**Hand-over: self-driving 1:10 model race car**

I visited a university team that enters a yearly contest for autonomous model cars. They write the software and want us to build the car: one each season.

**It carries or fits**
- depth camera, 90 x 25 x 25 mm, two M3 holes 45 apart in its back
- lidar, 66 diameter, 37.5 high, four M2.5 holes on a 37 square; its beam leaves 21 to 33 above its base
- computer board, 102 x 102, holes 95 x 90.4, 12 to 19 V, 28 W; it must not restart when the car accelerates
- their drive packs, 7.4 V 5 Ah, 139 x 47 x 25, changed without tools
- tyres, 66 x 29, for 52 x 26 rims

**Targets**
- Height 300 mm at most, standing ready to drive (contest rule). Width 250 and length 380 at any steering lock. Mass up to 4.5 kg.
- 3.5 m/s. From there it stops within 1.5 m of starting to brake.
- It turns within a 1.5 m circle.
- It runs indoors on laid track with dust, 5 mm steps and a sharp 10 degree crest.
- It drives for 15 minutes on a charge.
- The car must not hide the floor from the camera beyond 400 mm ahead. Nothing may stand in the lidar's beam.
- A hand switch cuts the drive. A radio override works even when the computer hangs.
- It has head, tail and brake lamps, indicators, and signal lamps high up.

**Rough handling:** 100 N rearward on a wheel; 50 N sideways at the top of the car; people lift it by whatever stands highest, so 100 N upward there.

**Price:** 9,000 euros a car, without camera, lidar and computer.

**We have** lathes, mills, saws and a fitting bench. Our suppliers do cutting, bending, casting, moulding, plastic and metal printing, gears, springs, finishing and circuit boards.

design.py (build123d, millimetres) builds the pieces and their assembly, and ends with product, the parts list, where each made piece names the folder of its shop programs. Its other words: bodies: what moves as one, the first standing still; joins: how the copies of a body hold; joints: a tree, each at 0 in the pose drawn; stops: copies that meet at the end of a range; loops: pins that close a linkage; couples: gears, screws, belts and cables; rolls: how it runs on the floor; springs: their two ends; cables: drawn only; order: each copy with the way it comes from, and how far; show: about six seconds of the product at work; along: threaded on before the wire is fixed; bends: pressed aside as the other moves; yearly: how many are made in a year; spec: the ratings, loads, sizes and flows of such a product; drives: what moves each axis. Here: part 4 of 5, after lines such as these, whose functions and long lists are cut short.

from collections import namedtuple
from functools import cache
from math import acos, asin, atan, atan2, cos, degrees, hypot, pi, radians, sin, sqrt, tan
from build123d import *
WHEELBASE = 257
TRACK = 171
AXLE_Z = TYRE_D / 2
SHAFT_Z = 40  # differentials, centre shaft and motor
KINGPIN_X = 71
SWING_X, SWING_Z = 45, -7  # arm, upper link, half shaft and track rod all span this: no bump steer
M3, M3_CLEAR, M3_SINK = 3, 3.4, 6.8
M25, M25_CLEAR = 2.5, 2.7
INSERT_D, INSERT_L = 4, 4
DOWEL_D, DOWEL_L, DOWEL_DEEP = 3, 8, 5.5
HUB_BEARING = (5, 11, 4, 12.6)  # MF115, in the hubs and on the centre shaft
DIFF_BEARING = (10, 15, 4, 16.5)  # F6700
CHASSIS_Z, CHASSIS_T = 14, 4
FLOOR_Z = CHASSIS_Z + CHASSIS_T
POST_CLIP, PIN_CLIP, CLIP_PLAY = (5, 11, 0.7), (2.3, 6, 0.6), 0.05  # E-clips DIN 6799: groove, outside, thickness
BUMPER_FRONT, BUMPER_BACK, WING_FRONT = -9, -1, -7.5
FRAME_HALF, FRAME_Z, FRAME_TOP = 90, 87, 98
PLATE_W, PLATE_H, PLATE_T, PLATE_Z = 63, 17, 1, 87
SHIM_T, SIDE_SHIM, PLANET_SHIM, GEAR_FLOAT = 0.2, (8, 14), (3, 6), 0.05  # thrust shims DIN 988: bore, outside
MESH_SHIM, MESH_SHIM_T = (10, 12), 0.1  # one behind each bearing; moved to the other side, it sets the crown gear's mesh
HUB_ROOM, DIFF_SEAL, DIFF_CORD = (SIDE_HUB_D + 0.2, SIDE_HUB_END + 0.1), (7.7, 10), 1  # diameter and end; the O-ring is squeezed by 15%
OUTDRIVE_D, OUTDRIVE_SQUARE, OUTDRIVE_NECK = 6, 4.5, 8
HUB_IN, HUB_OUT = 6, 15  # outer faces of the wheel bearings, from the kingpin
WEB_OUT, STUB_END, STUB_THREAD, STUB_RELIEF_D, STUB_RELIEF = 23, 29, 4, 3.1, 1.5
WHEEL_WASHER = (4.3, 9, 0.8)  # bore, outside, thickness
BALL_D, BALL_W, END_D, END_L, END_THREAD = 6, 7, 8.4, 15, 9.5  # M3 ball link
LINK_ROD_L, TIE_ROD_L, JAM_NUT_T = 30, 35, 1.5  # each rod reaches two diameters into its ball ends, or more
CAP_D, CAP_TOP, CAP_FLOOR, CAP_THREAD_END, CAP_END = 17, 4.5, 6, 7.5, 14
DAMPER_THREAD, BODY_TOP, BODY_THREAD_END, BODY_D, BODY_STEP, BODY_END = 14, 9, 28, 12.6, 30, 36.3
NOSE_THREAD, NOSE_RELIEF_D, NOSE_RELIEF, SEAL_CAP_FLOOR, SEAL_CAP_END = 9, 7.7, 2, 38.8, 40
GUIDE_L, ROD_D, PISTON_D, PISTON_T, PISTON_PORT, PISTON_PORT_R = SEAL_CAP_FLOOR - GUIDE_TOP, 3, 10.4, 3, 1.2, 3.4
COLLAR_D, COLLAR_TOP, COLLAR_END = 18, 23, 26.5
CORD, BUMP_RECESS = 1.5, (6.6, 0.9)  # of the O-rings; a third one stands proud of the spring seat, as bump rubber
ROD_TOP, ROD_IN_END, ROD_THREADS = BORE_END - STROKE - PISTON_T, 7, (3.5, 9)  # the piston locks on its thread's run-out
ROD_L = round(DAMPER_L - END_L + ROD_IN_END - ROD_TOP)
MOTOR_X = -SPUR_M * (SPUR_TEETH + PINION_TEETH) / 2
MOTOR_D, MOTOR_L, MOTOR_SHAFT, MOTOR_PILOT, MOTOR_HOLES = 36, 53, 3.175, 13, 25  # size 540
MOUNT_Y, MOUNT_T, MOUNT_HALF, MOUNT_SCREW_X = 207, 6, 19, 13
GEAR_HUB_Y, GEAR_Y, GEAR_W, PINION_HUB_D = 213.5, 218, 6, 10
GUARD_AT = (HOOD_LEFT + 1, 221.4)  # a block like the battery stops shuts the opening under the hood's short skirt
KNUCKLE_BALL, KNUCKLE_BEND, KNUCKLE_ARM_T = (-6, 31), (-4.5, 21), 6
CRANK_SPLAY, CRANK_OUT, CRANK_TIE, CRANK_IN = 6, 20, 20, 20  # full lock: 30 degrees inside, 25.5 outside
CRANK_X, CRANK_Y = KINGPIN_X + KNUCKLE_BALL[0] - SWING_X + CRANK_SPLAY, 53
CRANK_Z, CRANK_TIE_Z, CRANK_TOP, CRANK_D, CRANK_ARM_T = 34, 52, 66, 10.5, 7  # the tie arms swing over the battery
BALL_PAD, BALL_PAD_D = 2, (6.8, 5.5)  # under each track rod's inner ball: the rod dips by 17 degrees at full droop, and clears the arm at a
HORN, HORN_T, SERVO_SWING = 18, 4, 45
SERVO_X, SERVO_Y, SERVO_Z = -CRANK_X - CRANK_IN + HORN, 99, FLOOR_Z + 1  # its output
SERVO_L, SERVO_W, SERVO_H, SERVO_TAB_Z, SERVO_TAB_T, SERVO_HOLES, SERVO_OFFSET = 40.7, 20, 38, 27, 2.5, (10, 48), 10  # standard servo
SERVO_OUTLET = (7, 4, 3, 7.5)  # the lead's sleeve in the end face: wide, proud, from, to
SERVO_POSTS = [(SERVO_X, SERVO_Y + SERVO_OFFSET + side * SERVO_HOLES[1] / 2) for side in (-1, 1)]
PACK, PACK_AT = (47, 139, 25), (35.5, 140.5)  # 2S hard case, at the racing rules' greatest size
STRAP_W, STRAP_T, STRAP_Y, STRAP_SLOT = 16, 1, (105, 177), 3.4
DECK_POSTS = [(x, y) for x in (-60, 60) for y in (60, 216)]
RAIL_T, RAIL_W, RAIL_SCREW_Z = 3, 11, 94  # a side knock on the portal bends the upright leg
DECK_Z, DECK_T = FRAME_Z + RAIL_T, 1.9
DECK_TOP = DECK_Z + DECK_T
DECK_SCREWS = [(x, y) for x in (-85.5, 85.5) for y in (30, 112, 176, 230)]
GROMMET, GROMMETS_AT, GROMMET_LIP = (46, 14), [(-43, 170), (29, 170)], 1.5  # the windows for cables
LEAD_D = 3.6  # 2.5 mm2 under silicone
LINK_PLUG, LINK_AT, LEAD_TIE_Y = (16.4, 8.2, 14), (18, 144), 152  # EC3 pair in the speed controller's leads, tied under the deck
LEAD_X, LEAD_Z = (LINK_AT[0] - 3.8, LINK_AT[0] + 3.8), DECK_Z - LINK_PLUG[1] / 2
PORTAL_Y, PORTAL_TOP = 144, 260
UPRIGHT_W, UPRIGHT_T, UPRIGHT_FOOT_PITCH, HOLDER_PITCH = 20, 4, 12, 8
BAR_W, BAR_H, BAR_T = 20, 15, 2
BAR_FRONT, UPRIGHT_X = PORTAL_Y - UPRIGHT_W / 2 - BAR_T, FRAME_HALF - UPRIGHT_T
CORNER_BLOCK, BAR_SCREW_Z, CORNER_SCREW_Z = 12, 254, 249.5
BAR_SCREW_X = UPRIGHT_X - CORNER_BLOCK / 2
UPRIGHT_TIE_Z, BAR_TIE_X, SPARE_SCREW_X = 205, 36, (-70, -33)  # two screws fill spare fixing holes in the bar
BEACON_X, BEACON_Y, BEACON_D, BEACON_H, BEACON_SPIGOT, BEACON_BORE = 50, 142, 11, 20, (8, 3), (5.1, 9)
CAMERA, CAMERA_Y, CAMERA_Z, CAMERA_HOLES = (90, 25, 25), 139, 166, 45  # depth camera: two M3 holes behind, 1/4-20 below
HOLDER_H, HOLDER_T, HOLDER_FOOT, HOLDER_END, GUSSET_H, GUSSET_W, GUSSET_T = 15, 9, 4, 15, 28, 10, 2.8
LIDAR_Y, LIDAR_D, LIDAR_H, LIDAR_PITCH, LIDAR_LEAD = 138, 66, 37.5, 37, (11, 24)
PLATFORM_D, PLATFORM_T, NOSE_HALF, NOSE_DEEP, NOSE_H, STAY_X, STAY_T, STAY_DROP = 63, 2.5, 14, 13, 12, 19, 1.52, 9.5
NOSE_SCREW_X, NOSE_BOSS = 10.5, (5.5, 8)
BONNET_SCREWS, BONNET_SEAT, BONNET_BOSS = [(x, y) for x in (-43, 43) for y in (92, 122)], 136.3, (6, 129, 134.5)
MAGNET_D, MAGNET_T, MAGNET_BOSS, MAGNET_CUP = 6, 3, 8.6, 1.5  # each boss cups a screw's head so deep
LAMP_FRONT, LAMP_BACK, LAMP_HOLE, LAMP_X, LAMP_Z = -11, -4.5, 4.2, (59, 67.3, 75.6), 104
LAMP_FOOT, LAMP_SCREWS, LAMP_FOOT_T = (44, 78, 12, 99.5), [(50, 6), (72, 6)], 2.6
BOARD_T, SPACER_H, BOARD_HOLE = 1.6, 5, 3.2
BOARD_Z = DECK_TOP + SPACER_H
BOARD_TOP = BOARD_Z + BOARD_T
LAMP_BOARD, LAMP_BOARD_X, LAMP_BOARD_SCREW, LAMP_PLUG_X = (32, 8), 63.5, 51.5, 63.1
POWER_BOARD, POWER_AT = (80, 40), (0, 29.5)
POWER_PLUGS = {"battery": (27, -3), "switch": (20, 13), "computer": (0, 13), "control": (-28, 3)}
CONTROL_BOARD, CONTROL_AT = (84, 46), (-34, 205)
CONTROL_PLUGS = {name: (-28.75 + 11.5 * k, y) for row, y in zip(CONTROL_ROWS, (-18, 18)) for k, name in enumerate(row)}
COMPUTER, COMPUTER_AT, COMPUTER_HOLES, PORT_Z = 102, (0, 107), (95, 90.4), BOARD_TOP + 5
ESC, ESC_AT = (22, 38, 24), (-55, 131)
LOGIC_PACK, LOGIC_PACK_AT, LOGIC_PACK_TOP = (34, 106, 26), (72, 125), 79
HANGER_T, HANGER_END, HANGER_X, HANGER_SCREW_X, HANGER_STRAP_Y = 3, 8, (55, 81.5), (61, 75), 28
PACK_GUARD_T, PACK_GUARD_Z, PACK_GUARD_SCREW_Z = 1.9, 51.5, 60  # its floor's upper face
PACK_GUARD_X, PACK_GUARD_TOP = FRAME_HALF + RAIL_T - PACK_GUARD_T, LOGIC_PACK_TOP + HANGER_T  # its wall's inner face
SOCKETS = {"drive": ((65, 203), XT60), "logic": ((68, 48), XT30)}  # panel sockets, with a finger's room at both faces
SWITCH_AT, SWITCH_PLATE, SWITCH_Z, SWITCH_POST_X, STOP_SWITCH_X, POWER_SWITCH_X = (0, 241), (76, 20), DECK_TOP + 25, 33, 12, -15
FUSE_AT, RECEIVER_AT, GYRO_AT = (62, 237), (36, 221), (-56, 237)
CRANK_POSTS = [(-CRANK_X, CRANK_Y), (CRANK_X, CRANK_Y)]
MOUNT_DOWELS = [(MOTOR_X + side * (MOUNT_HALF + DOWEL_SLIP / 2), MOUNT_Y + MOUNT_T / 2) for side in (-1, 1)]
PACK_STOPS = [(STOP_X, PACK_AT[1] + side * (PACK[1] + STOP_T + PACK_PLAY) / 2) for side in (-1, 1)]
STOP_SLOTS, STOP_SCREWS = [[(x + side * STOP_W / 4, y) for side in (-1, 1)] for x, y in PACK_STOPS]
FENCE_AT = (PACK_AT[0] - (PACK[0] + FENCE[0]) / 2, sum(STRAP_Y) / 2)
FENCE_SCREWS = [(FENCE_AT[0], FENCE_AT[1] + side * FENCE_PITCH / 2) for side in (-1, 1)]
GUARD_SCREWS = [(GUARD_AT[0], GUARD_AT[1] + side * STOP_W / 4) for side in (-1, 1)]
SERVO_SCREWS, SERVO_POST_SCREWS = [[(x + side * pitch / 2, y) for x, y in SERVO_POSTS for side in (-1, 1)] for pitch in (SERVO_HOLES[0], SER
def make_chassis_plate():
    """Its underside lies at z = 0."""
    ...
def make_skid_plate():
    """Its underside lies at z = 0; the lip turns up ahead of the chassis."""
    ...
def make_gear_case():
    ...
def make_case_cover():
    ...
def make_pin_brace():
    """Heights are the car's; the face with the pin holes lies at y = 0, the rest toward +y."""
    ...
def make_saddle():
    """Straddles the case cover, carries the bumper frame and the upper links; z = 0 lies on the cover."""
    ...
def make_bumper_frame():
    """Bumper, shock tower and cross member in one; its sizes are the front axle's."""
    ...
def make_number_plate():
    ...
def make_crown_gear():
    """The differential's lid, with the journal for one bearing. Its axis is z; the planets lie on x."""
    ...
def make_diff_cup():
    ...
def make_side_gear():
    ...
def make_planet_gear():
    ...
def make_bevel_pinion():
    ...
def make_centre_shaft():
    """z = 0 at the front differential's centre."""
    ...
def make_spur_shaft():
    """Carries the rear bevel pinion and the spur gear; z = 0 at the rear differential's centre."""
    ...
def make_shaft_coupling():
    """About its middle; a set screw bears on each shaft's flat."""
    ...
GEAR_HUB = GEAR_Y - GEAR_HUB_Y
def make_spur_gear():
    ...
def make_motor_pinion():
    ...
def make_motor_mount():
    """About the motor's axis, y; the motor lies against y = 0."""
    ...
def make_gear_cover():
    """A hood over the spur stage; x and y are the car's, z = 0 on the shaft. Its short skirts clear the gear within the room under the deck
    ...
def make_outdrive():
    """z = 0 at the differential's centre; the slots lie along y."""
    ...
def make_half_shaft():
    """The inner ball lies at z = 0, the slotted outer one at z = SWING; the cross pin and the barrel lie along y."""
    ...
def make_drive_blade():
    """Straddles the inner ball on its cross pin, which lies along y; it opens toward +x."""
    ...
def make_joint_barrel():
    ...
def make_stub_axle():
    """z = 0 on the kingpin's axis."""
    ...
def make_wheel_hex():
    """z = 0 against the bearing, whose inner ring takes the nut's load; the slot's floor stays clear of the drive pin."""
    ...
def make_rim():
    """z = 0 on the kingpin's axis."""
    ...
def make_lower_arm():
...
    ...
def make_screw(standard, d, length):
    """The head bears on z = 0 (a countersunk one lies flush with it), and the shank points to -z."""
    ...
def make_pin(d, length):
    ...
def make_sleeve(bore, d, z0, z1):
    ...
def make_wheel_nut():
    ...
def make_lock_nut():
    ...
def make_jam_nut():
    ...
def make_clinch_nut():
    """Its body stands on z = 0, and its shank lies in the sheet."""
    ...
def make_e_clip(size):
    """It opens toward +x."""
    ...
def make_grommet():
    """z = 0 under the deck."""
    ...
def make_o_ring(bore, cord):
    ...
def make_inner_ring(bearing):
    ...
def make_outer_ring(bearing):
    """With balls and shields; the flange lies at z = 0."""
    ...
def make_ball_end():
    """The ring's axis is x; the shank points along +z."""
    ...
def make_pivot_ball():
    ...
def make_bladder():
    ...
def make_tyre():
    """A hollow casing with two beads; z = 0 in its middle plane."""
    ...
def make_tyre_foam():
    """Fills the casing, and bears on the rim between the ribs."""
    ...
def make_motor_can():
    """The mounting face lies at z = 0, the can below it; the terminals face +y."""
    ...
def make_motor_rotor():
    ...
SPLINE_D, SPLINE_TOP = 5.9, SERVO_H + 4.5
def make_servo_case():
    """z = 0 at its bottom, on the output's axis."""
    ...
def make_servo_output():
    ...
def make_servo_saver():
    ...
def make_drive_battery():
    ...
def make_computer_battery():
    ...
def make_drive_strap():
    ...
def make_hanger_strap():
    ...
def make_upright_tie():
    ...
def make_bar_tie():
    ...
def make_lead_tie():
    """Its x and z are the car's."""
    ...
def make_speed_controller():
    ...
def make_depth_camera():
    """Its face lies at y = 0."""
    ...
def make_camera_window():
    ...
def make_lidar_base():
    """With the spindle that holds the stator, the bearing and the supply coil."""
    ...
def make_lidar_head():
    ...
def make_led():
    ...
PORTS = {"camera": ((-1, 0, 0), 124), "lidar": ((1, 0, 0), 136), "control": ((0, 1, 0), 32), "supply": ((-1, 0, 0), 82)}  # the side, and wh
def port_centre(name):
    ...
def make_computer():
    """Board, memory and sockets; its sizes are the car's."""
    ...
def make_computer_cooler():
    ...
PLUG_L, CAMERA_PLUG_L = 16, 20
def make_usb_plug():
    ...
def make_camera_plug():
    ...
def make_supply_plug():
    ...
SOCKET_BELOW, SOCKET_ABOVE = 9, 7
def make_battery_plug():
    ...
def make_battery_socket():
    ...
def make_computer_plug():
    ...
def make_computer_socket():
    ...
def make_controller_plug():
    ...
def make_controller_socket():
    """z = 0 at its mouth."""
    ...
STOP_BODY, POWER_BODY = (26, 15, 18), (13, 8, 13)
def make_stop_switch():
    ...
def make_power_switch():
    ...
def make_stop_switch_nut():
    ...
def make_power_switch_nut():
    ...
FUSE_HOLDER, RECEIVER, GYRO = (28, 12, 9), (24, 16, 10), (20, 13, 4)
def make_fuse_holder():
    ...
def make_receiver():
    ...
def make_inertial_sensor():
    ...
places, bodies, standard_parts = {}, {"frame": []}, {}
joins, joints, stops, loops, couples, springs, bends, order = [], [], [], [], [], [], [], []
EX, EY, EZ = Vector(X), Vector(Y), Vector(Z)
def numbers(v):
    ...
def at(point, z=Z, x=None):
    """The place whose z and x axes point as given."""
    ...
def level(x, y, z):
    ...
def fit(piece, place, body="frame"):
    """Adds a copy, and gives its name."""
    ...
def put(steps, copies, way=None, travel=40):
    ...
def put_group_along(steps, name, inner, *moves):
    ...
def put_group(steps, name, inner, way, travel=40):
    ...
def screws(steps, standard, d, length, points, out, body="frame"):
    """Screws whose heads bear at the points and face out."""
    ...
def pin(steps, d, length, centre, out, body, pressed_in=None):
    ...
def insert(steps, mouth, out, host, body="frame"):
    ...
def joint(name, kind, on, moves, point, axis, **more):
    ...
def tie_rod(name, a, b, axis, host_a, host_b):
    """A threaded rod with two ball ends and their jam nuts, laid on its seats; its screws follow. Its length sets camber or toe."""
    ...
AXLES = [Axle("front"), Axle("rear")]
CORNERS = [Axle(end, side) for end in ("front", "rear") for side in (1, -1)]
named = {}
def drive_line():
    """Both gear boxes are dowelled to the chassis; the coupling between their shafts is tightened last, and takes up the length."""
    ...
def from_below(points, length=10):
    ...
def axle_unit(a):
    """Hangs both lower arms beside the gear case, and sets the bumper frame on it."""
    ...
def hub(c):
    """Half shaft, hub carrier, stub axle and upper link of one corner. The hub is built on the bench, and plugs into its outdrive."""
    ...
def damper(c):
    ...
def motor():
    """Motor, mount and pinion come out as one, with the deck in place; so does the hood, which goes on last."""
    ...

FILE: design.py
def steering():
    steps, servo = [], level(SERVO_X, SERVO_Y, SERVO_Z)
    put(steps, [fit("Servo case", servo), fit("Servo output", servo, "steering")])
    for point, way in zip(SERVO_POSTS, (-EY, EY)):
        put(steps, fit("Servo post", level(*point, FLOOR_Z)), way, 12)
    screws(steps, "ISO7380", M3, 8, [Vector(*p, SERVO_Z + SERVO_TAB_Z + SERVO_TAB_T) for p in SERVO_SCREWS], EZ)
    put_group(order, "servo", steps, EZ, 35)
    put(order, [fit("Steering post", level(*p, FLOOR_Z)) for p in CRANK_POSTS], EZ, 10)
    from_below(SERVO_POST_SCREWS + CRANK_POSTS)
    put(order, fit("Servo saver", servo, "steering"), EZ, 10)
    screws(order, "ISO7380", M3, 10, [Vector(SERVO_X, SERVO_Y, CRANK_TOP)], EZ, "steering")
    joint("steering", "hinge", "frame", "steering", (SERVO_X, SERVO_Y, SERVO_Z + SERVO_H), EZ, range=[-SERVO_SWING, SERVO_SWING])
    for (x, y), piece, body in zip(CRANK_POSTS, ("Servo crank", "Idler crank"), ("left crank", "right crank")):
        put(order, fit(piece, level(x, y, CRANK_Z), body), EZ, 60)
        put(order, fit("Post clip", at((x, y, FLOOR_Z + CLIP_Z), EZ, -EY)), EY, 12)
        joint(body, "hinge", "frame", body, (x, y, CRANK_Z + 10), EZ)
    low, middle, high, lift = CRANK_Z + CRANK_ARM_T + BALL_PAD + BALL_W / 2, CRANK_TIE_Z + BALL_W / 2, CRANK_TOP + BALL_W / 2, EZ * BALL_W / 2
    rods = [("tie rod", "left crank", (-CRANK_X, CRANK_Y + CRANK_TIE, middle), "right crank", (CRANK_X, CRANK_Y + CRANK_TIE, middle)),
            ("servo link", "steering", (SERVO_X - HORN, SERVO_Y, high), "left crank", (-CRANK_X - CRANK_IN, CRANK_Y, high))]
    for side, hand in ((-1, "left"), (1, "right")):
        rods.append((f"{hand} track rod", f"{hand} crank", (side * (CRANK_X - CRANK_SPLAY), CRANK_Y - CRANK_OUT, low), f"front {hand} knuckle",
                     (side * (KINGPIN_X + KNUCKLE_BALL[0]), KNUCKLE_BALL[1], low + SWING_Z)))
    for name, host_a, a, host_b, b in rods:
        tie_rod(name, Vector(a), Vector(b), EZ, host_a, host_b)
        for host, centre in ((host_a, a), (host_b, b)):
            size = ("ISO7380", M3, 16) if host == "steering" else ("TAPPING", 2.9, 16 if centre[2] == low else 13)
            screws(order, *size, [Vector(centre) + lift], EZ, host)
    put(order, fit("Lock nut", at((SERVO_X - HORN, SERVO_Y, CRANK_TOP - HORN_T), -EZ, EY), "steering"), -EZ, 6)


def wheel(c):
    steps, body, centre = [], f"{c.name} wheel", c(KINGPIN_X, 0, AXLE_Z)
    rim = put(steps, fit("Rim", at(centre, c.out, c.back), body))
    # The beads are stretched over the flange, drop into their channels, and are glued all round with cyanoacrylate
    named[c.name, "tyre"] = put(steps, [fit(piece, at(c(TRACK / 2, 0, AXLE_Z), c.out, c.back), body) for piece in ("Tyre", "Tyre foam")], c.out, 32)
    joins.append([named[c.name, "tyre"], rim, "glue"])
    put_group(order, body, steps, c.out, 35)
    put(order, fit("Wheel washer", at(centre + c.out * WEB_OUT, c.out), body), c.out, 10)
    put(order, fit("Wheel nut", at(centre + c.out * (WEB_OUT + WHEEL_WASHER[2]), c.out, c.back), body), c.out, 10)


def rolling_chassis():
    plate = put(order, fit("Chassis plate", at((0, 0, CHASSIS_Z), EZ, EX)))
    for point in MOUNT_DOWELS:
        pin(order, DOWEL_D, DOWEL_L, Vector(*point, CHASSIS_Z + DOWEL_L / 2), -EZ, "frame", plate)
    drive_line()
    for a in AXLES:
        axle_unit(a)
    for c in CORNERS:
        hub(c)
        damper(c)
    steering()


def taped(piece, place, on, way=EZ):
    joins.append([put(order, fit(piece, place), way, 15), on, "glue"])


def tied(piece, place, *round_copies):
    name = fit(piece, place)
    order.append({"put": [name], "in_place": "tied"})
    joins.extend([name, other, "tie"] for other in round_copies)


def plug_in(piece, place, socket, way):
    joins.append([put(order, fit(piece, place), way, 10), socket, "press"])


def on_deck(points, length, high=0, standard="ISO7380"):
    screws(order, standard, M3, length, [Vector(x, y, DECK_TOP + high) for x, y in points], EZ)


def lower_floor():
    put(order, [fit("Deck post", level(*p, FLOOR_Z)) for p in DECK_POSTS] + [fit("Battery stop", level(*p, FLOOR_Z)) for p in PACK_STOPS], EZ, 10)
    put(order, fit("Battery fence", level(*FENCE_AT, FLOOR_Z)), EZ, 15)
    from_below(DECK_POSTS + STOP_SCREWS + FENCE_SCREWS)
    put(order, fit("Gear guard", at((*GUARD_AT, FLOOR_Z), EZ, -EY)), EZ, 20)
    screws(order, "ISO7380", M3, 10, [Vector(*p, CHASSIS_Z) for p in STOP_SLOTS + GUARD_SCREWS], -EZ)
    taped("Speed controller", level(*ESC_AT, FLOOR_Z), "Chassis plate-1")


def lamps():
    for c in CORNERS:
        steps = []
        put(steps, fit(f"Lamp housing {'right' if c.side > 0 else 'left'}", c.upright()))
        put(steps, fit("Head lamp board" if c.end == "front" else "Tail lamp board", at(c(LAMP_BOARD_X, LAMP_BACK + BOARD_T, LAMP_Z), -c.back, c.out)), c.back,
            20)
        screws(steps, "TAPPING", 2.2, 6.5, [c(LAMP_BOARD_SCREW, LAMP_BACK + BOARD_T, LAMP_Z)], c.back)
        put_group(order, f"{c.name} lamp", steps, EZ, 15)
    on_deck(LAMP_DECK_SCREWS, 6, LAMP_FOOT_T)


RAILS = ("Battery", "Computer")  # the names of the plugs and sockets, in the order of SOCKETS


def deck():
    for side, hand in ((-1, "left"), (1, "right")):
        put(order, fit(f"Side rail {hand}", Location()), EX * side, 15)
        screws(order, "ISO7380", M3, 8, [Vector(side * (FRAME_HALF + RAIL_T), y, RAIL_SCREW_Z) for y in RAIL_HOLES_Y[:2]], EX * side)
    steps = []
    plate = put(steps, fit("Deck", level(0, 0, DECK_Z)))
    nuts = [fit("Clinch nut", at((*p, DECK_Z), -EZ)) for p in DECK_NUTS]
    put(steps, nuts, -EZ, 5)
    joins.extend([name, plate, "press"] for name in nuts)
    put(steps, [fit("Grommet", level(*p, DECK_Z)) for p in GROMMETS_AT], EZ, 8)
    put_group(order, "deck", steps, EZ, 30)
    link = at((*LINK_AT, LEAD_Z), -EY, EX)
    socket = put(order, fit("Controller socket", link), -EZ, 10)
    tied("Lead tie", level(0, LEAD_TIE_Y, 0), plate, socket)
    plug_in("Controller plug", link, socket, -EY)
    on_deck(DECK_SCREWS, 8, standard="ISO4762")
    named["deck screws"] = order[-1]["put"]
    steps = []
    hanger = put(steps, fit("Battery hanger", Location()))
    for y in HANGER_WALLS:
        insert(steps, Vector(PACK_GUARD_X, y, PACK_GUARD_SCREW_Z), EX, hanger)
    put_group_along(order, "hanger", steps, EZ * -8, EX * 45)
    screws(order, "TAPPING", 2.9, 9.5, [Vector(*p, DECK_TOP) for p in HANGER_SCREWS], EZ)
    put(order, [fit("Board spacer", level(*p, DECK_TOP)) for p in BOARD_SCREWS], EZ, 8)
    put(order, [fit("Power board", level(*POWER_AT, BOARD_Z)), fit("Control board", level(*CONTROL_AT, BOARD_Z))], EZ, 20)
    put(order, [fit("Computer", Location()), fit("Computer cooler", Location())], EZ, 20)
    on_deck(BOARD_SCREWS, 10, SPACER_H + BOARD_T)
    on_deck(DECK_POSTS + CRANK_POSTS, 8)
    put(order, [fit(f"{kind} socket", level(*point, DECK_TOP)) for kind, (point, _) in zip(RAILS, SOCKETS.values())], EZ, 15)
    on_deck(SOCKET_DECK_SCREWS, 8, 3)
    for piece, point in (("Fuse holder", FUSE_AT), ("Receiver", RECEIVER_AT), ("Inertial sensor", GYRO_AT)):
        taped(piece, level(*point, DECK_TOP), plate)
    put(order, [fit("Switch spacer", level(*p, DECK_TOP)) for p in SWITCH_POSTS], EZ, 8)
    steps = []
    put(steps, fit("Switch plate", level(*SWITCH_AT, SWITCH_Z)))
    for piece, x in (("Stop switch", STOP_SWITCH_X), ("Power switch", POWER_SWITCH_X)):
        put(steps, fit(piece, level(x, SWITCH_AT[1], SWITCH_Z + DECK_T)), -EZ, 25)
        put(steps, fit(f"{piece} nut", level(x, SWITCH_AT[1], SWITCH_Z + DECK_T)), EZ, 25)
    put_group(order, "switches", steps, EZ, 25)
    on_deck(SWITCH_POSTS, 30, SWITCH_Z + DECK_T - DECK_TOP)
    for name, (way, _) in PORTS.items():
        plug_in("Supply plug" if name == "supply" else "USB plug", at(port_centre(name), way, EZ.cross(Vector(way))), "Computer-1", Vector(way))
    lamps()


def portal():
    """Built aside, and set on the rails as a whole."""
    steps, head = [], []
    bar = put(steps, fit("Top bar", level(0, BAR_FRONT, PORTAL_TOP)))
    put(head, fit("Lidar mount", level(0, LIDAR_Y, PORTAL_TOP)))
    seat = level(0, LIDAR_Y, PORTAL_TOP + PLATFORM_T)
    put(head, [fit("Lidar base", seat), fit("Lidar head", seat, "lidar")], EZ, 10)
    screws(head, "ISO7380", M25, 6, [Vector(*p, PORTAL_TOP) for p in corners_of((0, LIDAR_Y), (LIDAR_PITCH, LIDAR_PITCH))], -EZ)
    screws(head, "TAPPING", 2.2, 6.5, [Vector(NOSE_SCREW_X, BAR_FRONT - NOSE_DEEP, BAR_SCREW_Z)], -EY)
    put_group(steps, "lidar", head, EZ, 20)
    screws(steps, "ISO7380", M25, 4, [Vector(x, BAR_FRONT, BAR_SCREW_Z) for x in SPARE_SCREW_X], -EY)
    joint("lidar", "hinge", "frame", "lidar", (0, LIDAR_Y, PORTAL_TOP + 24), EZ)
    put(steps, fit("Lidar stay", at((0, BAR_FRONT - STAY_EAR_T, BAR_SCREW_Z), -EY, EX)), -EY, 35)
    screws(steps, "ISO4762", M3, 10, [Vector(x, BAR_FRONT - STAY_EAR_T - STAY_T, BAR_SCREW_Z) for x in (-STAY_X, STAY_X)], -EY)
    put(steps, [fit("Lock nut", at((x, BAR_FRONT + BAR_T, BAR_SCREW_Z), EY, EX)) for x in (-STAY_X, STAY_X)], EY, 6)
    uprights = []
    for side, hand, colour in ((-1, "left", "Amber"), (1, "right", "Clear")):
        cap = put(steps, fit(f"{colour} beacon", level(side * BEACON_X, BEACON_Y, PORTAL_TOP)), EZ, 8)
        joins.append([cap, bar, "glue"])
        joins.append([put(steps, fit("LED", level(side * BEACON_X, BEACON_Y, PORTAL_TOP - BEACON_SPIGOT[1] - 1)), -EZ, 15), cap, "glue"])
        put(steps, fit("Corner block", level(side * BAR_SCREW_X, PORTAL_Y, CORNER_Z)), -EZ, 15)
        screws(steps, "ISO7380", M3, 8, [Vector(side * BAR_SCREW_X, BAR_FRONT, BAR_SCREW_Z)], -EY)
        leg = []
        uprights.append(put(leg, fit("Portal upright", level(side * (UPRIGHT_X + UPRIGHT_T / 2), PORTAL_Y, 0))))
        put(leg, fit(f"Camera holder {hand}", level(0, 0, CAMERA_Z)), EX * -side, 10)
        screws(leg, "ISO7380", M3, 8, [Vector(side * (UPRIGHT_X - HOLDER_FOOT), PORTAL_Y + k * HOLDER_PITCH / 2, CAMERA_Z) for k in (-1, 1)], EX * -side)
        put_group(steps, f"{hand} upright", leg, EX * side, 20)
        screws(steps, "ISO7380", M3, 12, [Vector(side * FRAME_HALF, PORTAL_Y, CORNER_SCREW_Z)], EX * side)
    camera = put(steps, [fit(piece, level(0, CAMERA_Y, CAMERA_Z)) for piece in ("Depth camera", "Camera window")], -EY, 30)
    screws(steps, "ISO7380", M3, 12, [Vector(side * CAMERA_HOLES / 2, CAMERA_Y + CAMERA[1] + HOLDER_T, CAMERA_Z) for side in (-1, 1)], EY)
    put_group(order, "portal", steps, EZ, 40)
    for side in (-1, 1):
        screws(order, "ISO7380", M3, 8, [Vector(side * (FRAME_HALF + RAIL_T), y, RAIL_SCREW_Z) for y in RAIL_HOLES_Y[2:]], EX * side)
    plug_in("Camera plug", at((-CAMERA[0] / 2, CAMERA_Y + 17, CAMERA_Z), -EX, EY), camera, -EX)
    for side, upright in zip((-1, 1), uprights):
        tied("Upright tie", at((side * (UPRIGHT_X + UPRIGHT_T / 2), PORTAL_Y, UPRIGHT_TIE_Z), EY, EX * side), upright)
    tied("Bar tie", at((BAR_TIE_X, BAR_FRONT, PORTAL_TOP), EZ, EY), bar)


def batteries():
    pack = put(order, fit("Drive battery", level(*PACK_AT, FLOOR_Z)), EX, 70)
    for y in STRAP_Y:
        tied("Drive strap", level(PACK_AT[0], y, FLOOR_Z), pack)
    seat = level(*LOGIC_PACK_AT, LOGIC_PACK_TOP - LOGIC_PACK[2])
    pack = put(order, fit("Computer battery", seat), EX, 45)
    for dy in (-HANGER_STRAP_Y, HANGER_STRAP_Y):
        tied("Hanger strap", Pos(0, dy, 0) * seat, pack, "Battery hanger-1")
    put(order, fit("Battery guard", level(0, 0, PACK_GUARD_Z - PACK_GUARD_T)), EX, 45)
    screws(order, "ISO7380", M3, 6, [Vector(PACK_GUARD_X + PACK_GUARD_T, y, PACK_GUARD_SCREW_Z) for y in HANGER_WALLS], EX)
    for kind, (point, _) in zip(RAILS, SOCKETS.values()):
        plug_in(f"{kind} plug", at((*point, DECK_TOP - SOCKET_BELOW), -EZ, EX), f"{kind} socket-1", -EZ)


def bodywork():
    for piece, a in (("Front shell", 1), ("Rear shell", -1)):
        steps = []
        skin = put(steps, fit(piece, Location()))
        for k, (x, y) in enumerate(DECK_SCREWS):
            if (y < PORTAL_Y) == (a > 0):
                magnet = put(steps, fit("Magnet", level(x, y, DECK_TOP + M3)), -EZ, 6)
                joins.extend([[magnet, skin, "glue"], [magnet, named["deck screws"][k], "magnet"]])
        if a > 0:
            put(steps, fit("Bonnet", Location()), EZ, 10)
            screws(steps, "TAPPING", 2.2, 6.5, [Vector(*p, BONNET_SEAT) for p in BONNET_SCREWS], EZ)
        put_group_along(order, piece, steps, EZ * (16 + MAGNET_CUP), EY * (-a * 170))
    taped("Number plate", at((0, BUMPER_FRONT, PLATE_Z), -EY, EX), named["front", "bumper"], -EY)


rolling_chassis()
lower_floor()
deck()
motor()
portal()
batteries()
for corner in CORNERS:
    wheel(corner)
bodywork()


# ======================================================================== cables
def cable(d, colour, *corners):
    """Runs from corner to corner, with bends of 3.3 diameters."""
    points = [Vector(c) for c in corners]
    ways = [(b - a).normalized() for a, b in zip(points, points[1:])]
    marks = [(points[0], ways[0])]
    for corner, before, after in zip(points[1:], ways, ways[1:]):
        lead = 3.3 * d * tan(radians(before.get_angle(after)) / 2)
        marks += [(corner - before * lead, before), (corner, None, (after - before).normalized() * (hypot(3.3 * d, lead) - 3.3 * d),
                                                     (before + after).normalized()), (corner + after * lead, after)]
    marks = [(m[0] + m[2], m[3]) if m[1] is None else m for m in marks] + [(points[-1], ways[-1])]
    kept = [m for k, m in enumerate(marks) if k == 0 or (m[0] - marks[k - 1][0]).length > 0.3]
    return {"d": d, "finish": f"{colour} rubber", "through": [["frame", numbers(p), numbers(way)] for p, way in kept]}


def cores(count, d, colour, *corners):
    """Single wires side by side."""
    return [cable(d, colour, *[Vector(c) + Vector(0.9, 0.4, 0.7) * d * (k - (count - 1) / 2) for c in corners]) for k in range(count)]


def hop(start, high, end):
    """Up from start, across at that height, and down to end."""
    return [start, (*start[:2], high), (*end[:2], high), end]


def rising(point, high):
    return [point, (*point[:2], high)]


def falling(point, high):
    return rising(point, high)[::-1]


power = {name: (*moved([p], POWER_AT)[0], BOARD_TOP) for name, p in POWER_PLUGS.items()}
control = {name: (*moved([p], CONTROL_AT)[0], BOARD_TOP) for name, p in CONTROL_PLUGS.items()}
port = {name: tuple(port_centre(name) + Vector(way) * PLUG_L) for name, (way, _) in PORTS.items()}
pole = lambda name, side, z: (SOCKETS[name][0][0] + side * SOCKETS[name][1][3] / 2, SOCKETS[name][0][1], z)
plug_end = lambda name, side: pole(name, side, DECK_TOP - SOCKET_BELOW - SOCKETS[name][1][5])
esc = lambda x, y: (ESC_AT[0] + x, ESC_AT[1] + y, FLOOR_Z + ESC[2])
SOCKET_TOP, LAMP_PAD, LINK_FRONT, LINK_BACK = DECK_TOP + SOCKET_ABOVE, LAMP_BACK + BOARD_T + 2.5, LINK_AT[1] - LINK_PLUG[2], LINK_AT[1] + LINK_PLUG[2]
SERVO_LEAD = (SERVO_X, SERVO_Y + SERVO_OFFSET - SERVO_L / 2 - SERVO_OUTLET[1], SERVO_Z + sum(SERVO_OUTLET[2:]) / 2)
TERMINAL_Y = MOUNT_Y - MOTOR_L + 3
STOP_Z, NANO_Z, WIRE_X, WIRE_Y = SWITCH_Z - 13, BOARD_TOP + 3.5, UPRIGHT_X + 1, PORTAL_Y - UPRIGHT_W / 2 - 1.9

# Rails
#   7.4 V, 14 A running and 32 A peak: drive battery - XT60 - 30 A fuse - stop switch (50 A) - EC3 - speed controller - three phases to the motor.
#     The controller measures the current and limits it to 32 A, and cuts off at 6.6 V. The leads of 2.5 mm2 rise by 50 K at 135% of the fuse.
#   6 V, 3 A: the speed controller's converter - its signal lead - control board - servo lead. The stop switch so cuts motor and servo.
#   14.8 V, 3 A: computer battery, with its own cut-off - XT30 - power board (5 A fuse, power switch) - computer.
#     The power board's plugs have 2 (battery), 3 (switch) and 4 (computer) ways, so that none fits another's place.
#   5 V, 1 A: the power board's converter - control board - lamps, beacons and inertial sensor.
#   Microcontroller and receiver are fed through diodes from both the 5 V and the 6 V rail: brake and radio override outlast the computer's battery.
#   5 V by USB from the computer: depth camera (0.7 A) and lidar with its own motor driver (0.5 A).
# Signals
#   The motor's Hall sensors go to the speed controller, and on to the control board as odometry.
#   The control board pulses servo and speed controller, reads receiver and inertial sensor, switches the lamps, and brakes
#   within 0.2 s when the computer's commands stop. The speed controller brakes by itself when its pulses stop.
#   The control board reads the 14.8 V rail, flashes the beacons at 14 V and parks the car at 13.6 V.
#   It reads the 6 V rail too: after a stop it holds the throttle at neutral until the handset arms the car again.
#   Plugs on the control board are alike only where supply and outputs lie on the same pins: lamps PH 4-way, beacons PH 2-way, servo and speed controller XH 3-way.
#   The supply has PH 3-way; inertial sensor, receiver and Hall sensors have ZH with 4, 5 and 6 ways.
#   The motor brakes electrically; there is no other brake and no fan but the computer's.
cables = [
    *[cable(LEAD_D, colour, *hop((PACK_AT[0] - 10, SOCKETS["drive"][0][1] + side * 4, FLOOR_Z + PACK[2]), 57 - 2 * side, plug_end("drive", side)))
      for side, colour in ((1, "red"), (-1, "black"))],
    cable(LEAD_D, "red", *hop(pole("drive", 1, SOCKET_TOP), 113, (FUSE_AT[0] + 10, FUSE_AT[1], DECK_TOP + FUSE_HOLDER[2]))),
    cable(LEAD_D, "red", (FUSE_AT[0] - FUSE_HOLDER[0] / 2, FUSE_AT[1] - 2, DECK_TOP + 6), (STOP_SWITCH_X + STOP_BODY[0] / 2, FUSE_AT[1] - 2, STOP_Z)),
    cable(LEAD_D, "red", (LEAD_X[0], SWITCH_AT[1] - STOP_BODY[1] / 2, STOP_Z), (LEAD_X[0], 228, STOP_Z), (LEAD_X[0], 182, 112), (LEAD_X[0], 167, LEAD_Z),
          (LEAD_X[0], LINK_BACK, LEAD_Z)),
    cable(LEAD_D, "black", *rising(pole("drive", -1, SOCKET_TOP), 112), (LEAD_X[1], 182, 112), (LEAD_X[1], 167, LEAD_Z), (LEAD_X[1], LINK_BACK, LEAD_Z)),
    cable(LEAD_D, "red", (LEAD_X[0], LINK_FRONT, LEAD_Z), (LEAD_X[0], 118, LEAD_Z), *falling(esc(5, -13), 80)),
    cable(LEAD_D, "black", (LEAD_X[1], LINK_FRONT, LEAD_Z), (LEAD_X[1], 112, LEAD_Z), *falling(esc(-1, -16), 80)),
    *[cable(LEAD_D, colour, esc(x, 15), (*esc(x, 15 + fan)[:2], 75), (MOTOR_X + x, TERMINAL_Y + fan, 75), (MOTOR_X + x, TERMINAL_Y, SHAFT_Z + MOTOR_D / 2 + 3))
      for x, fan, colour in ((-7, 3, "blue"), (0, 0, "yellow"), (7, -3, "orange"))],
    cable(2, "black", (MOTOR_X, MOUNT_Y - MOTOR_L, 30), (MOTOR_X, 144, 30), (ESC_AT[0] + ESC[0] / 2, 144, 30)),
    cable(1.6, "black", SERVO_LEAD, (SERVO_X, 75, SERVO_LEAD[2]), (-62, 75, SERVO_LEAD[2]), (-62, 75, 85), (-56, 170, 85), (-56, 170, 110),
          *falling(control["servo"], 110)),
    cable(1.6, "black", *rising(esc(-9, 11), 82), (-40, 170, 82), (-40, 170, 110), *falling(control["speed controller"], 110)),
    cable(1.6, "black", *rising(esc(9, 11), 79), (-34, 170, 79), (-34, 170, 120), *falling(control["hall sensors"], 120)),
    *[cable(2.2, "black", (86, LOGIC_PACK_AT[1] - LOGIC_PACK[1] / 2, outlet), (86, 65, outlet), (92, 56, outlet - 5), (85, SOCKETS["logic"][0][1], low),
            *falling(plug_end("logic", side), low)) for side, outlet, low in ((1, 76, 65), (-1, 69, 61.5))],
    *[cable(2.2, colour, *hop(pole("logic", side, SOCKET_TOP), 113, (power["battery"][0], power["battery"][1] - side * 2, BOARD_TOP)))
      for side, colour in ((1, "red"), (-1, "black"))],
    cable(2.5, "red", *rising(power["switch"], 116), (56, 58, 116), (56, 228, 119), (10, 228, 119), (POWER_SWITCH_X, 228, 113),
          (POWER_SWITCH_X, SWITCH_AT[1] - POWER_BODY[1] / 2, 113)),
    cable(2.5, "black", *rising(power["computer"], 114), (-78, 50, 110), (-78, port["supply"][1], PORT_Z), port["supply"]),
    *cores(3, 1.2, "black", *rising(power["control"], 112), (-54, 54, 116), (-54, 165, 116), *falling(control["supply"], 114)),
    cable(3.5, "black", (-CAMERA[0] / 2 - CAMERA_PLUG_L, CAMERA_Y + 17, CAMERA_Z), (-79, CAMERA_Y + 17, CAMERA_Z), (-80, CAMERA_Y + 17, PORT_Z),
          (-80, port["camera"][1], PORT_Z), port["camera"]),
    cable(3.5, "black", (LIDAR_LEAD[0], LIDAR_Y + LIDAR_LEAD[1], PORTAL_TOP + PLATFORM_T), (LIDAR_LEAD[0], LIDAR_Y + LIDAR_LEAD[1], 251), (40, 172, 215),
          (61, 179, 181), (72, 180, 148), (72, 180, PORT_Z), (81, port["lidar"][1], PORT_Z), port["lidar"]),
    cable(3, "black", port["control"], (port["control"][0], 186, PORT_Z), (port["control"][0], CONTROL_AT[1], NANO_Z),
          (CONTROL_AT[0] + CONTROL_BOARD[0] / 2 - 1.5, CONTROL_AT[1], NANO_Z)),
    cable(1.6, "black", *hop(control["receiver"], 111, (*RECEIVER_AT, DECK_TOP + RECEIVER[2]))),
    cable(1.6, "black", *hop(control["inertial sensor"], 110, (*GYRO_AT, DECK_TOP + GYRO[2]))),
]
for side, hand in ((-1, "left"), (1, "right")):
    on_side = lambda *corners: [(side * x, y, z) for x, y, z in corners]
    cables += cores(4, 0.7, "black", *on_side((LAMP_PLUG_X, LAMP_PAD, LAMP_Z), (LAMP_PLUG_X, 14, LAMP_Z), (61, 40, 115), (61, 170, 113)),
                    *falling(control[f"front {hand} lamp"], 114))
    cables += cores(4, 0.7, "black", *on_side((LAMP_PLUG_X, WHEELBASE - LAMP_PAD, LAMP_Z), (LAMP_PLUG_X, 250, LAMP_Z), (44, 232, 114)),
                    *falling(control[f"rear {hand} lamp"], 112))
    cables += cores(2, 0.9, "#8a8060", *on_side((BEACON_X, BEACON_Y, 252), (BEACON_X, BEACON_Y, 248), (72, BEACON_Y, 244), (81, 134, 222),
                                                (WIRE_X, WIRE_Y, UPRIGHT_TIE_Z + 7), (WIRE_X, WIRE_Y, UPRIGHT_TIE_Z - 5),
                                                (84, WIRE_Y, 130), (83, WIRE_Y, 108), (66, 160, 117)), *falling(control[f"{hand} beacon"], 119))

if __name__ == "__main__":
    assembly = Compound(children=[
        *[place * make_chassis_plate() for place in places["Chassis plate"]],  # Chassis plate
        *[place * make_gear_case() for place in places["Gear case"]],  # Gear case
        *[place * make_centre_shaft() for place in places["Centre shaft"]],  # Centre shaft
        *[place * make_spur_shaft() for place in places["Spur shaft"]],  # Spur shaft
        *[place * make_shaft_coupling() for place in places["Shaft coupling"]],  # Shaft coupling
        *[place * make_spur_gear() for place in places["Spur gear"]],  # Spur gear
        *[place * make_bevel_pinion() for place in places["Bevel pinion"]],  # Bevel pinion
        *[place * make_diff_cup() for place in places["Differential cup"]],  # Differential cup
        *[place * make_outdrive() for place in places["Outdrive"]],  # Outdrive
        *[place * make_side_gear() for place in places["Side gear"]],  # Side gear
        *[place * make_crown_gear() for place in places["Crown gear"]],  # Crown gear
        *[place * make_planet_gear() for place in places["Planet gear"]],  # Planet gear
        *[place * make_case_cover() for place in places["Case cover"]],  # Case cover
        *[place * make_pin_brace() for place in places["Pin brace"]],  # Pin brace
        *[place * make_lower_arm() for place in places["Lower arm"]],  # Lower arm
        *[place * make_skid_plate() for place in places["Skid plate"]],  # Skid plate
        *[place * make_saddle() for place in places["Saddle"]],  # Saddle
        *[place * make_bumper_frame() for place in places["Bumper frame"]],  # Bumper frame
        *[place * make_half_shaft() for place in places["Half shaft"]],  # Half shaft
        *[place * make_drive_blade() for place in places["Drive blade"]],  # Drive blade
        *[place * make_joint_barrel() for place in places["Joint barrel"]],  # Joint barrel
        *[place * make_hub_carrier_right() for place in places["Hub carrier right"]],  # Hub carrier right
        *[place * make_stub_axle() for place in places["Stub axle"]],  # Stub axle
        *[place * make_knuckle() for place in places["Knuckle"]],  # Knuckle
        *[place * make_hinge_pin() for place in places["Hinge pin"]],  # Hinge pin
        *[place * make_kingpin_bush() for place in places["Kingpin bush"]],  # Kingpin bush
        *[place * make_wheel_hex() for place in places["Wheel hex"]],  # Wheel hex
        *[place * make_damper_body() for place in places["Damper body"]],  # Damper body
        *[place * make_rod_guide() for place in places["Rod guide"]],  # Rod guide
        *[place * make_seal_cap() for place in places["Seal cap"]],  # Seal cap
        *[place * make_damper_rod() for place in places["Damper rod"]],  # Damper rod
        *[place * make_piston() for place in places["Piston"]],  # Piston
        *[place * make_damper_collar() for place in places["Damper collar"]],  # Damper collar
        *[place * make_damper_cap() for place in places["Damper cap"]],  # Damper cap
        *[place * make_spring() for place in places["Spring"]],  # Spring
        *[place * make_spring_seat() for place in places["Spring seat"]],  # Spring seat
        *[place * make_eye_bush() for place in places["Eye bush"]],  # Eye bush
        *[place * make_hub_carrier_left() for place in places["Hub carrier left"]],  # Hub carrier left
        *[place * make_rear_upright_right() for place in places["Rear upright right"]],  # Rear upright right
        *[place * make_rear_upright_left() for place in places["Rear upright left"]],  # Rear upright left
        *[place * make_gear_cover() for place in places["Gear cover"]],  # Gear cover
        *[place * make_servo_post() for place in places["Servo post"]],  # Servo post
        *[place * make_steering_post() for place in places["Steering post"]],  # Steering post
        *[place * make_servo_crank() for place in places["Servo crank"]],  # Servo crank
        *[place * make_idler_crank() for place in places["Idler crank"]],  # Idler crank
        *[place * make_deck_post() for place in places["Deck post"]],  # Deck post
        *[place * make_battery_stop() for place in places["Battery stop"]],  # Battery stop
        *[place * make_battery_stop() for place in places["Gear guard"]],  # Gear guard
        *[place * make_battery_fence() for place in places["Battery fence"]],  # Battery fence
        *[place * make_side_rail_left() for place in places["Side rail left"]],  # Side rail left
        *[place * make_side_rail_right() for place in places["Side rail right"]],  # Side rail right
        *[place * make_deck() for place in places["Deck"]],  # Deck
        *[place * make_battery_hanger() for place in places["Battery hanger"]],  # Battery hanger
        *[place * make_battery_guard() for place in places["Battery guard"]],  # Battery guard
        *[place * make_power_board() for place in places["Power board"]],  # Power board
        *[place * make_control_board() for place in places["Control board"]],  # Control board
        *[place * make_switch_plate() for place in places["Switch plate"]],  # Switch plate
        *[place * make_lamp_housing_right() for place in places["Lamp housing right"]],  # Lamp housing right
        *[place * make_lamp_board() for place in places["Head lamp board"]],  # Head lamp board
        *[place * make_lamp_housing_left() for place in places["Lamp housing left"]],  # Lamp housing left
        *[place * make_lamp_board() for place in places["Tail lamp board"]],  # Tail lamp board

        *[place * make_motor_mount() for place in places["Motor mount"]],  # Motor mount
        *[place * make_motor_pinion() for place in places["Motor pinion"]],  # Motor pinion
        *[place * make_top_bar() for place in places["Top bar"]],  # Top bar
        *[place * make_lidar_mount() for place in places["Lidar mount"]],  # Lidar mount
        *[place * make_lidar_stay() for place in places["Lidar stay"]],  # Lidar stay
        *[place * make_beacon() for place in places["Amber beacon"]],  # Amber beacon
        *[place * make_corner_block() for place in places["Corner block"]],  # Corner block
        *[place * make_portal_upright() for place in places["Portal upright"]],  # Portal upright
        *[place * make_camera_holder_left() for place in places["Camera holder left"]],  # Camera holder left
        *[place * make_beacon() for place in places["Clear beacon"]],  # Clear beacon
        *[place * make_camera_holder_right() for place in places["Camera holder right"]],  # Camera holder right
        *[place * make_rim() for place in places["Rim"]],  # Rim
        *[place * make_front_shell() for place in places["Front shell"]],  # Front shell
        *[place * make_bonnet() for place in places["Bonnet"]],  # Bonnet
        *[place * make_rear_shell() for place in places["Rear shell"]],  # Rear shell
        *[place * make_number_plate() for place in places["Number plate"]],  # Number plate
        *[place * make_inner_ring(HUB_BEARING) for place in places["Wheel bearing inner"]],  # Wheel bearing inner
        *[place * make_outer_ring(HUB_BEARING) for place in places["Wheel bearing outer"]],  # Wheel bearing outer
        *[place * make_inner_ring(DIFF_BEARING) for place in places["Differential bearing inner"]],  # Differential bearing inner
        *[place * make_outer_ring(DIFF_BEARING) for place in places["Differential bearing outer"]],  # Differential bearing outer
        *[place * make_sleeve(M3, INSERT_D, -INSERT_L, 0) for place in places["Insert"]],  # Insert
        *[place * make_sleeve(HUB_BEARING[0], 7, 0, HUB_OUT - HUB_IN - 2 * HUB_BEARING[2]) for place in places["Bearing spacer"]],  # Bearing spacer
        *[place * make_e_clip(PIN_CLIP) for place in places["Pin clip"]],  # Pin clip
        *[place * make_sleeve(0, M3, -LINK_ROD_L, 0) for place in places["Threaded rod"]],  # Threaded rod
        *[place * make_jam_nut() for place in places["Jam nut"]],  # Jam nut
        *[place * make_ball_end() for place in places["Ball end"]],  # Ball end
        *[place * make_pivot_ball() for place in places["Pivot ball"]],  # Pivot ball
        *[place * make_o_ring(ROD_D, CORD) for place in places["O-ring"]],  # O-ring
        *[place * make_o_ring(OUTDRIVE_D, DIFF_CORD) for place in places["Outdrive seal"]],  # Outdrive seal
        *[place * make_sleeve(*SIDE_SHIM, 0, SHIM_T) for place in places["Side gear shim"]],  # Side gear shim
        *[place * make_sleeve(*PLANET_SHIM, 0, SHIM_T) for place in places["Planet shim"]],  # Planet shim
        *[place * make_sleeve(*MESH_SHIM, 0, MESH_SHIM_T) for place in places["Mesh shim"]],  # Mesh shim
        *[place * make_bladder() for place in places["Bladder"]],  # Bladder
        *[place * make_servo_case() for place in places["Servo case"]],  # Servo case
        *[place * make_servo_output() for place in places["Servo output"]],  # Servo output
        *[place * make_servo_saver() for place in places["Servo saver"]],  # Servo saver
        *[place * make_e_clip(POST_CLIP) for place in places["Post clip"]],  # Post clip
        *[place * make_sleeve(0, M3, -TIE_ROD_L, 0) for place in places["Tie rod"]],  # Tie rod
        *[place * make_lock_nut() for place in places["Lock nut"]],  # Lock nut
        *[place * make_speed_controller() for place in places["Speed controller"]],  # Speed controller
        *[place * make_clinch_nut() for place in places["Clinch nut"]],  # Clinch nut
        *[place * make_grommet() for place in places["Grommet"]],  # Grommet
        *[place * make_lead_tie() for place in places["Lead tie"]],  # Lead tie
        *[place * make_sleeve(BOARD_HOLE, 6, 0, SPACER_H) for place in places["Board spacer"]],  # Board spacer
        *[place * make_computer() for place in places["Computer"]],  # Computer
        *[place * make_computer_cooler() for place in places["Computer cooler"]],  # Computer cooler
        *[place * make_battery_socket() for place in places["Battery socket"]],  # Battery socket
        *[place * make_computer_socket() for place in places["Computer socket"]],  # Computer socket
        *[place * make_controller_socket() for place in places["Controller socket"]],  # Controller socket
        *[place * make_fuse_holder() for place in places["Fuse holder"]],  # Fuse holder
        *[place * make_receiver() for place in places["Receiver"]],  # Receiver
        *[place * make_inertial_sensor() for place in places["Inertial sensor"]],  # Inertial sensor
        *[place * make_sleeve(BOARD_HOLE, 6, 0, SWITCH_Z - DECK_TOP) for place in places["Switch spacer"]],  # Switch spacer
        *[place * make_stop_switch() for place in places["Stop switch"]],  # Stop switch
        *[place * make_stop_switch_nut() for place in places["Stop switch nut"]],  # Stop switch nut
        *[place * make_power_switch() for place in places["Power switch"]],  # Power switch
        *[place * make_power_switch_nut() for place in places["Power switch nut"]],  # Power switch nut
        *[place * make_usb_plug() for place in places["USB plug"]],  # USB plug
        *[place * make_supply_plug() for place in places["Supply plug"]],  # Supply plug
        *[place * make_motor_can() for place in places["Motor can"]],  # Motor can
        *[place * make_motor_rotor() for place in places["Motor rotor"]],  # Motor rotor
        *[place * make_lidar_base() for place in places["Lidar base"]],  # Lidar base
        *[place * make_lidar_head() for place in places["Lidar head"]],  # Lidar head
        *[place * make_led() for place in places["LED"]],  # LED
        *[place * make_depth_camera() for place in places["Depth camera"]],  # Depth camera
        *[place * make_camera_window() for place in places["Camera window"]],  # Camera window
        *[place * make_camera_plug() for place in places["Camera plug"]],  # Camera plug
        *[place * make_upright_tie() for place in places["Upright tie"]],  # Upright tie
        *[place * make_bar_tie() for place in places["Bar tie"]],  # Bar tie
        *[place * make_drive_battery() for place in places["Drive battery"]],  # Drive battery
        *[place * make_drive_strap() for place in places["Drive strap"]],  # Drive strap
        *[place * make_computer_battery() for place in places["Computer battery"]],  # Computer battery
        *[place * make_hanger_strap() for place in places["Hanger strap"]],  # Hanger strap
        *[place * make_battery_plug() for place in places["Battery plug"]],  # Battery plug
        *[place * make_computer_plug() for place in places["Computer plug"]],  # Computer plug
        *[place * make_controller_plug() for place in places["Controller plug"]],  # Controller plug
        *[place * make_tyre() for place in places["Tyre"]],  # Tyre
        *[place * make_tyre_foam() for place in places["Tyre foam"]],  # Tyre foam
        *[place * make_sleeve(*WHEEL_WASHER[:2], 0, WHEEL_WASHER[2]) for place in places["Wheel washer"]],  # Wheel washer
        *[place * make_wheel_nut() for place in places["Wheel nut"]],  # Wheel nut
        *[place * make_sleeve(0, MAGNET_D, 0, MAGNET_T) for place in places["Magnet"]],  # Magnet
        *[place * make_screw("ISO7380", 2.5, 4) for place in places["Button screw M2.5x4"]],  # Button screw M2.5x4
        *[place * make_screw("ISO7380", 2.5, 6) for place in places["Button screw M2.5x6"]],  # Button screw M2.5x6
        *[place * make_screw("ISO4762", 2, 8) for place in places["Cap screw M2x8"]],  # Cap screw M2x8
        *[place * make_screw("ISO7380", 3, 10) for place in places["Button screw M3x10"]],  # Button screw M3x10
        *[place * make_screw("ISO7380", 3, 12) for place in places["Button screw M3x12"]],  # Button screw M3x12
        *[place * make_screw("ISO7380", 3, 16) for place in places["Button screw M3x16"]],  # Button screw M3x16
        *[place * make_screw("ISO7380", 3, 18) for place in places["Button screw M3x18"]],  # Button screw M3x18
        *[place * make_screw("ISO7380", 3, 20) for place in places["Button screw M3x20"]],  # Button screw M3x20
        *[place * make_screw("ISO7380", 3, 30) for place in places["Button screw M3x30"]],  # Button screw M3x30
        *[place * make_screw("ISO7380", 3, 6) for place in places["Button screw M3x6"]],  # Button screw M3x6
        *[place * make_screw("ISO7380", 3, 8) for place in places["Button screw M3x8"]],  # Button screw M3x8
        *[place * make_screw("ISO4762", 3, 10) for place in places["Cap screw M3x10"]],  # Cap screw M3x10
        *[place * make_screw("ISO4762", 3, 16) for place in places["Cap screw M3x16"]],  # Cap screw M3x16
        *[place * make_screw("ISO4762", 3, 5) for place in places["Cap screw M3x5"]],  # Cap screw M3x5
        *[place * make_screw("ISO4762", 3, 8) for place in places["Cap screw M3x8"]],  # Cap screw M3x8
        *[place * make_screw("ISO10642", 3, 10) for place in places["Countersunk screw M3x10"]],  # Countersunk screw M3x10
        *[place * make_pin(2, 10) for place in places["Pin 2x10"]],  # Pin 2x10
        *[place * make_pin(2, 12) for place in places["Pin 2x12"]],  # Pin 2x12
        *[place * make_pin(3, 8) for place in places["Pin 3x8"]],  # Pin 3x8
        *[place * make_pin(3, 24) for place in places["Pin 3x24"]],  # Pin 3x24
        *[place * make_pin(3, 50) for place in places["Pin 3x50"]],  # Pin 3x50
        *[place * make_screw("ISO4026", 3, 3) for place in places["Set screw M3x3"]],  # Set screw M3x3
        *[place * make_screw("TAPPING", 2.2, 6.5) for place in places["Tapping screw 2.2x6.5"]],  # Tapping screw 2.2x6.5
        *[place * make_screw("TAPPING", 2.9, 13) for place in places["Tapping screw 2.9x13"]],  # Tapping screw 2.9x13
        *[place * make_screw("TAPPING", 2.9, 16) for place in places["Tapping screw 2.9x16"]],  # Tapping screw 2.9x16
        *[place * make_screw("TAPPING", 2.9, 9.5) for place in places["Tapping screw 2.9x9.5"]],  # Tapping screw 2.9x9.5
    ])


def made(name, material, finish, **more):
    return {name: {"folder": name.lower().replace(" ", "_"), "material": material, "finish": finish, **more}}


def bought(name, what, finish, material, grams, **more):
    return {name: {"bought": what, "finish": finish, "material": material, "grams": grams, **more}}


def thread(male, d, pitch, start, end):
    return {"male": male, "d": d, "pitch": pitch, "from": list(start), "to": list(end)}


ALU, ALU_HARD, STEEL, NYLON = "aluminium 6061-T6", "aluminium 7075-T6", "alloy steel 42CrMo4", "PA12"
SHEET, PROFILE = "aluminium 5052-H32", "aluminium 6063-T6"
BRIGHT, BLACK, BLACK_ALU, YELLOW, GREY = "aluminium", "black plastic", "black anodised", "#f5c400 plastic", "#3c3c3a plastic"
CAMERA_UNIT = "stereo depth camera 90 x 25 x 25, USB 5 V 3.5 W"
LIDAR = "360 degree lidar with direct-drive motor, USB 5 V 2.5 W"
TYRE = "1:10 slick tyre 66 x 29 with foam insert, for a 52 x 26 touring rim"
COMPUTER_UNIT = "computer board 102 x 102, 12 to 19 V 28 W, with fan cooler"
BALL_LINK, MOTOR, SERVO = "ball link M3, 6 mm ball", "sensored brushless motor 540, 7.4 V 150 W, 1900 kV", "standard servo 6 V, metal gears, 1.5 Nm"
pieces = {
    **made("Chassis plate", ALU_HARD, BRIGHT), **made("Skid plate", SHEET, BRIGHT),
    **made("Gear case", ALU, BRIGHT), **made("Case cover", ALU, BRIGHT), **made("Pin brace", ALU, BLACK_ALU), **made("Saddle", ALU, BLACK_ALU),
    **made("Bumper frame", ALU, BRIGHT),
    **made("Crown gear", STEEL, "blackened steel"), **made("Bevel pinion", STEEL, "blackened steel"), **made("Side gear", STEEL, "blackened steel"),
    **made("Planet gear", STEEL, "blackened steel"), **bought("Mesh shim", "shim ring 10x12x0.1", "steel", "steel", 0.03),
    **bought("Side gear shim", "shim ring DIN 988 8x14x0.2", "steel", "steel", 0.2), **bought("Planet shim", "shim ring DIN 988 3x6x0.2", "steel", "steel", 0.03),
    **bought("Spur gear", "spur gear 64 teeth, module 0.6, bore 10", "white plastic", "acetal (POM)", 8.7),
    **bought("Motor pinion", "steel motor pinion 20 teeth, module 0.6, bore 3.175", "blackened steel", "steel", 7,
             threads=[thread(False, M3, 0.5, (PINION_HUB_D / 2, 0, GEAR_HUB / 2), (MOTOR_SHAFT / 2, 0, GEAR_HUB / 2))]),
    **bought("Wheel hex", "wheel hexagon 12 mm, 5 thick, for a 5 mm axle with a 2 mm pin", BRIGHT, "aluminium", 1.3),
    **made("Differential cup", ALU_HARD, BLACK_ALU), **made("Centre shaft", ALU_HARD, BRIGHT), **made("Spur shaft", STEEL, "blackened steel"),
    **made("Shaft coupling", STEEL, "blackened steel"), **made("Drive blade", "acetal (POM)", BLACK),
    **made("Motor mount", ALU, BRIGHT), **made("Gear cover", NYLON, BLACK),
    **made("Outdrive", STEEL, "blackened steel"), **made("Half shaft", STEEL, "blackened steel"), **made("Joint barrel", "phosphor bronze", "bronze"),
    **made("Stub axle", STEEL, "blackened steel"),
    **made("Rim", NYLON, BLACK), **made("Lower arm", NYLON, BLACK), **made("Knuckle", NYLON, BLACK),
    **made("Hub carrier right", NYLON, BLACK), **made("Hub carrier left", NYLON, BLACK), **made("Rear upright right", NYLON, BLACK),
    **made("Rear upright left", NYLON, BLACK),
    **made("Hinge pin", STEEL, "blackened steel"), **made("Kingpin bush", "brass C360", "brass"), **made("Eye bush", "brass C360", "brass"),
    **made("Damper cap", ALU, BLACK_ALU, threads=[thread(False, DAMPER_THREAD, 1, (0, 0, CAP_END), (0, 0, CAP_THREAD_END))]),
    **made("Damper body", "brass C360", "brass", threads=[thread(True, DAMPER_THREAD, 1, (0, 0, BODY_TOP), (0, 0, BODY_THREAD_END)),
                                                          thread(True, NOSE_THREAD, 1, (0, 0, BODY_END), (0, 0, BODY_STEP + NOSE_RELIEF))]),
    **made("Seal cap", ALU, BLACK_ALU, threads=[thread(False, NOSE_THREAD, 1, (0, 0, BODY_STEP), (0, 0, SEAL_CAP_THREAD_END))]),
    **made("Damper collar", ALU, BLACK_ALU, threads=[thread(False, DAMPER_THREAD, 1, (0, 0, COLLAR_TOP), (0, 0, COLLAR_END))]),
    **made("Damper rod", "stainless steel 304", "stainless steel",
           threads=[thread(True, M3, 0.5, (0, 0, 0), (0, 0, ROD_THREADS[0])), thread(True, M3, 0.5, (0, 0, ROD_L), (0, 0, ROD_L - ROD_THREADS[1]))]),
    **made("Piston", "stainless steel 304", "stainless steel", threads=[thread(False, M3, 0.5, (0, 0, 0), (0, 0, PISTON_T))]),
    **made("Rod guide", "acetal (POM)", "white plastic"), **made("Spring seat", "acetal (POM)", BLACK), **made("Spring", "spring steel", "blackened steel"),
    **made("Servo crank", NYLON, BLACK), **made("Idler crank", NYLON, BLACK), **made("Steering post", ALU, BLACK_ALU), **made("Servo post", ALU, BRIGHT),
    **bought("Wheel bearing inner", "flanged ball bearing MF115ZZ 5x11x4", "steel", "steel", 0.5),
    **bought("Wheel bearing outer", "flanged ball bearing MF115ZZ 5x11x4", "steel", "steel", 1.3),
    **bought("Differential bearing inner", "flanged ball bearing F6700ZZ 10x15x4", "steel", "steel", 0.7),
    **bought("Differential bearing outer", "flanged ball bearing F6700ZZ 10x15x4", "steel", "steel", 1.4),
    **bought("Bearing spacer", "shim ring 5x7x1", "steel", "steel", 0.1),
    **bought("Ball end", BALL_LINK, BLACK, "PA6", 0.4, threads=[thread(False, M3, 0.5, (0, 0, END_L), (0, 0, END_L - END_THREAD))]),
    **bought("Pivot ball", BALL_LINK, "blackened steel", "steel", 0.6),
    **bought("Bladder", "damper bladder 13 mm", "black rubber", "rubber NBR", 0.2),
    **bought("Tyre", TYRE, "#262626 rubber", "rubber NR", 19), **bought("Tyre foam", TYRE, "grey foam", "foam", 3),
    **bought("Motor can", MOTOR, "black paint", "aluminium", 135,
             threads=[thread(False, M3, 0.5, (0, y, 0), (0, y, -6)) for y in (-MOTOR_HOLES / 2, MOTOR_HOLES / 2)]),
    **bought("Motor rotor", MOTOR, "steel", "steel", 35),
    **bought("Servo case", SERVO, BLACK, "PA6", 56), **bought("Servo output", SERVO, "brass", "brass", 3,
                                                              threads=[thread(False, M3, 0.5, (0, 0, SPLINE_TOP), (0, 0, SPLINE_TOP - 6))]),
    **bought("Servo saver", "servo saver 0.8 Nm, 25-tooth spline, 18 mm arm", BLACK, "PA6", 5),
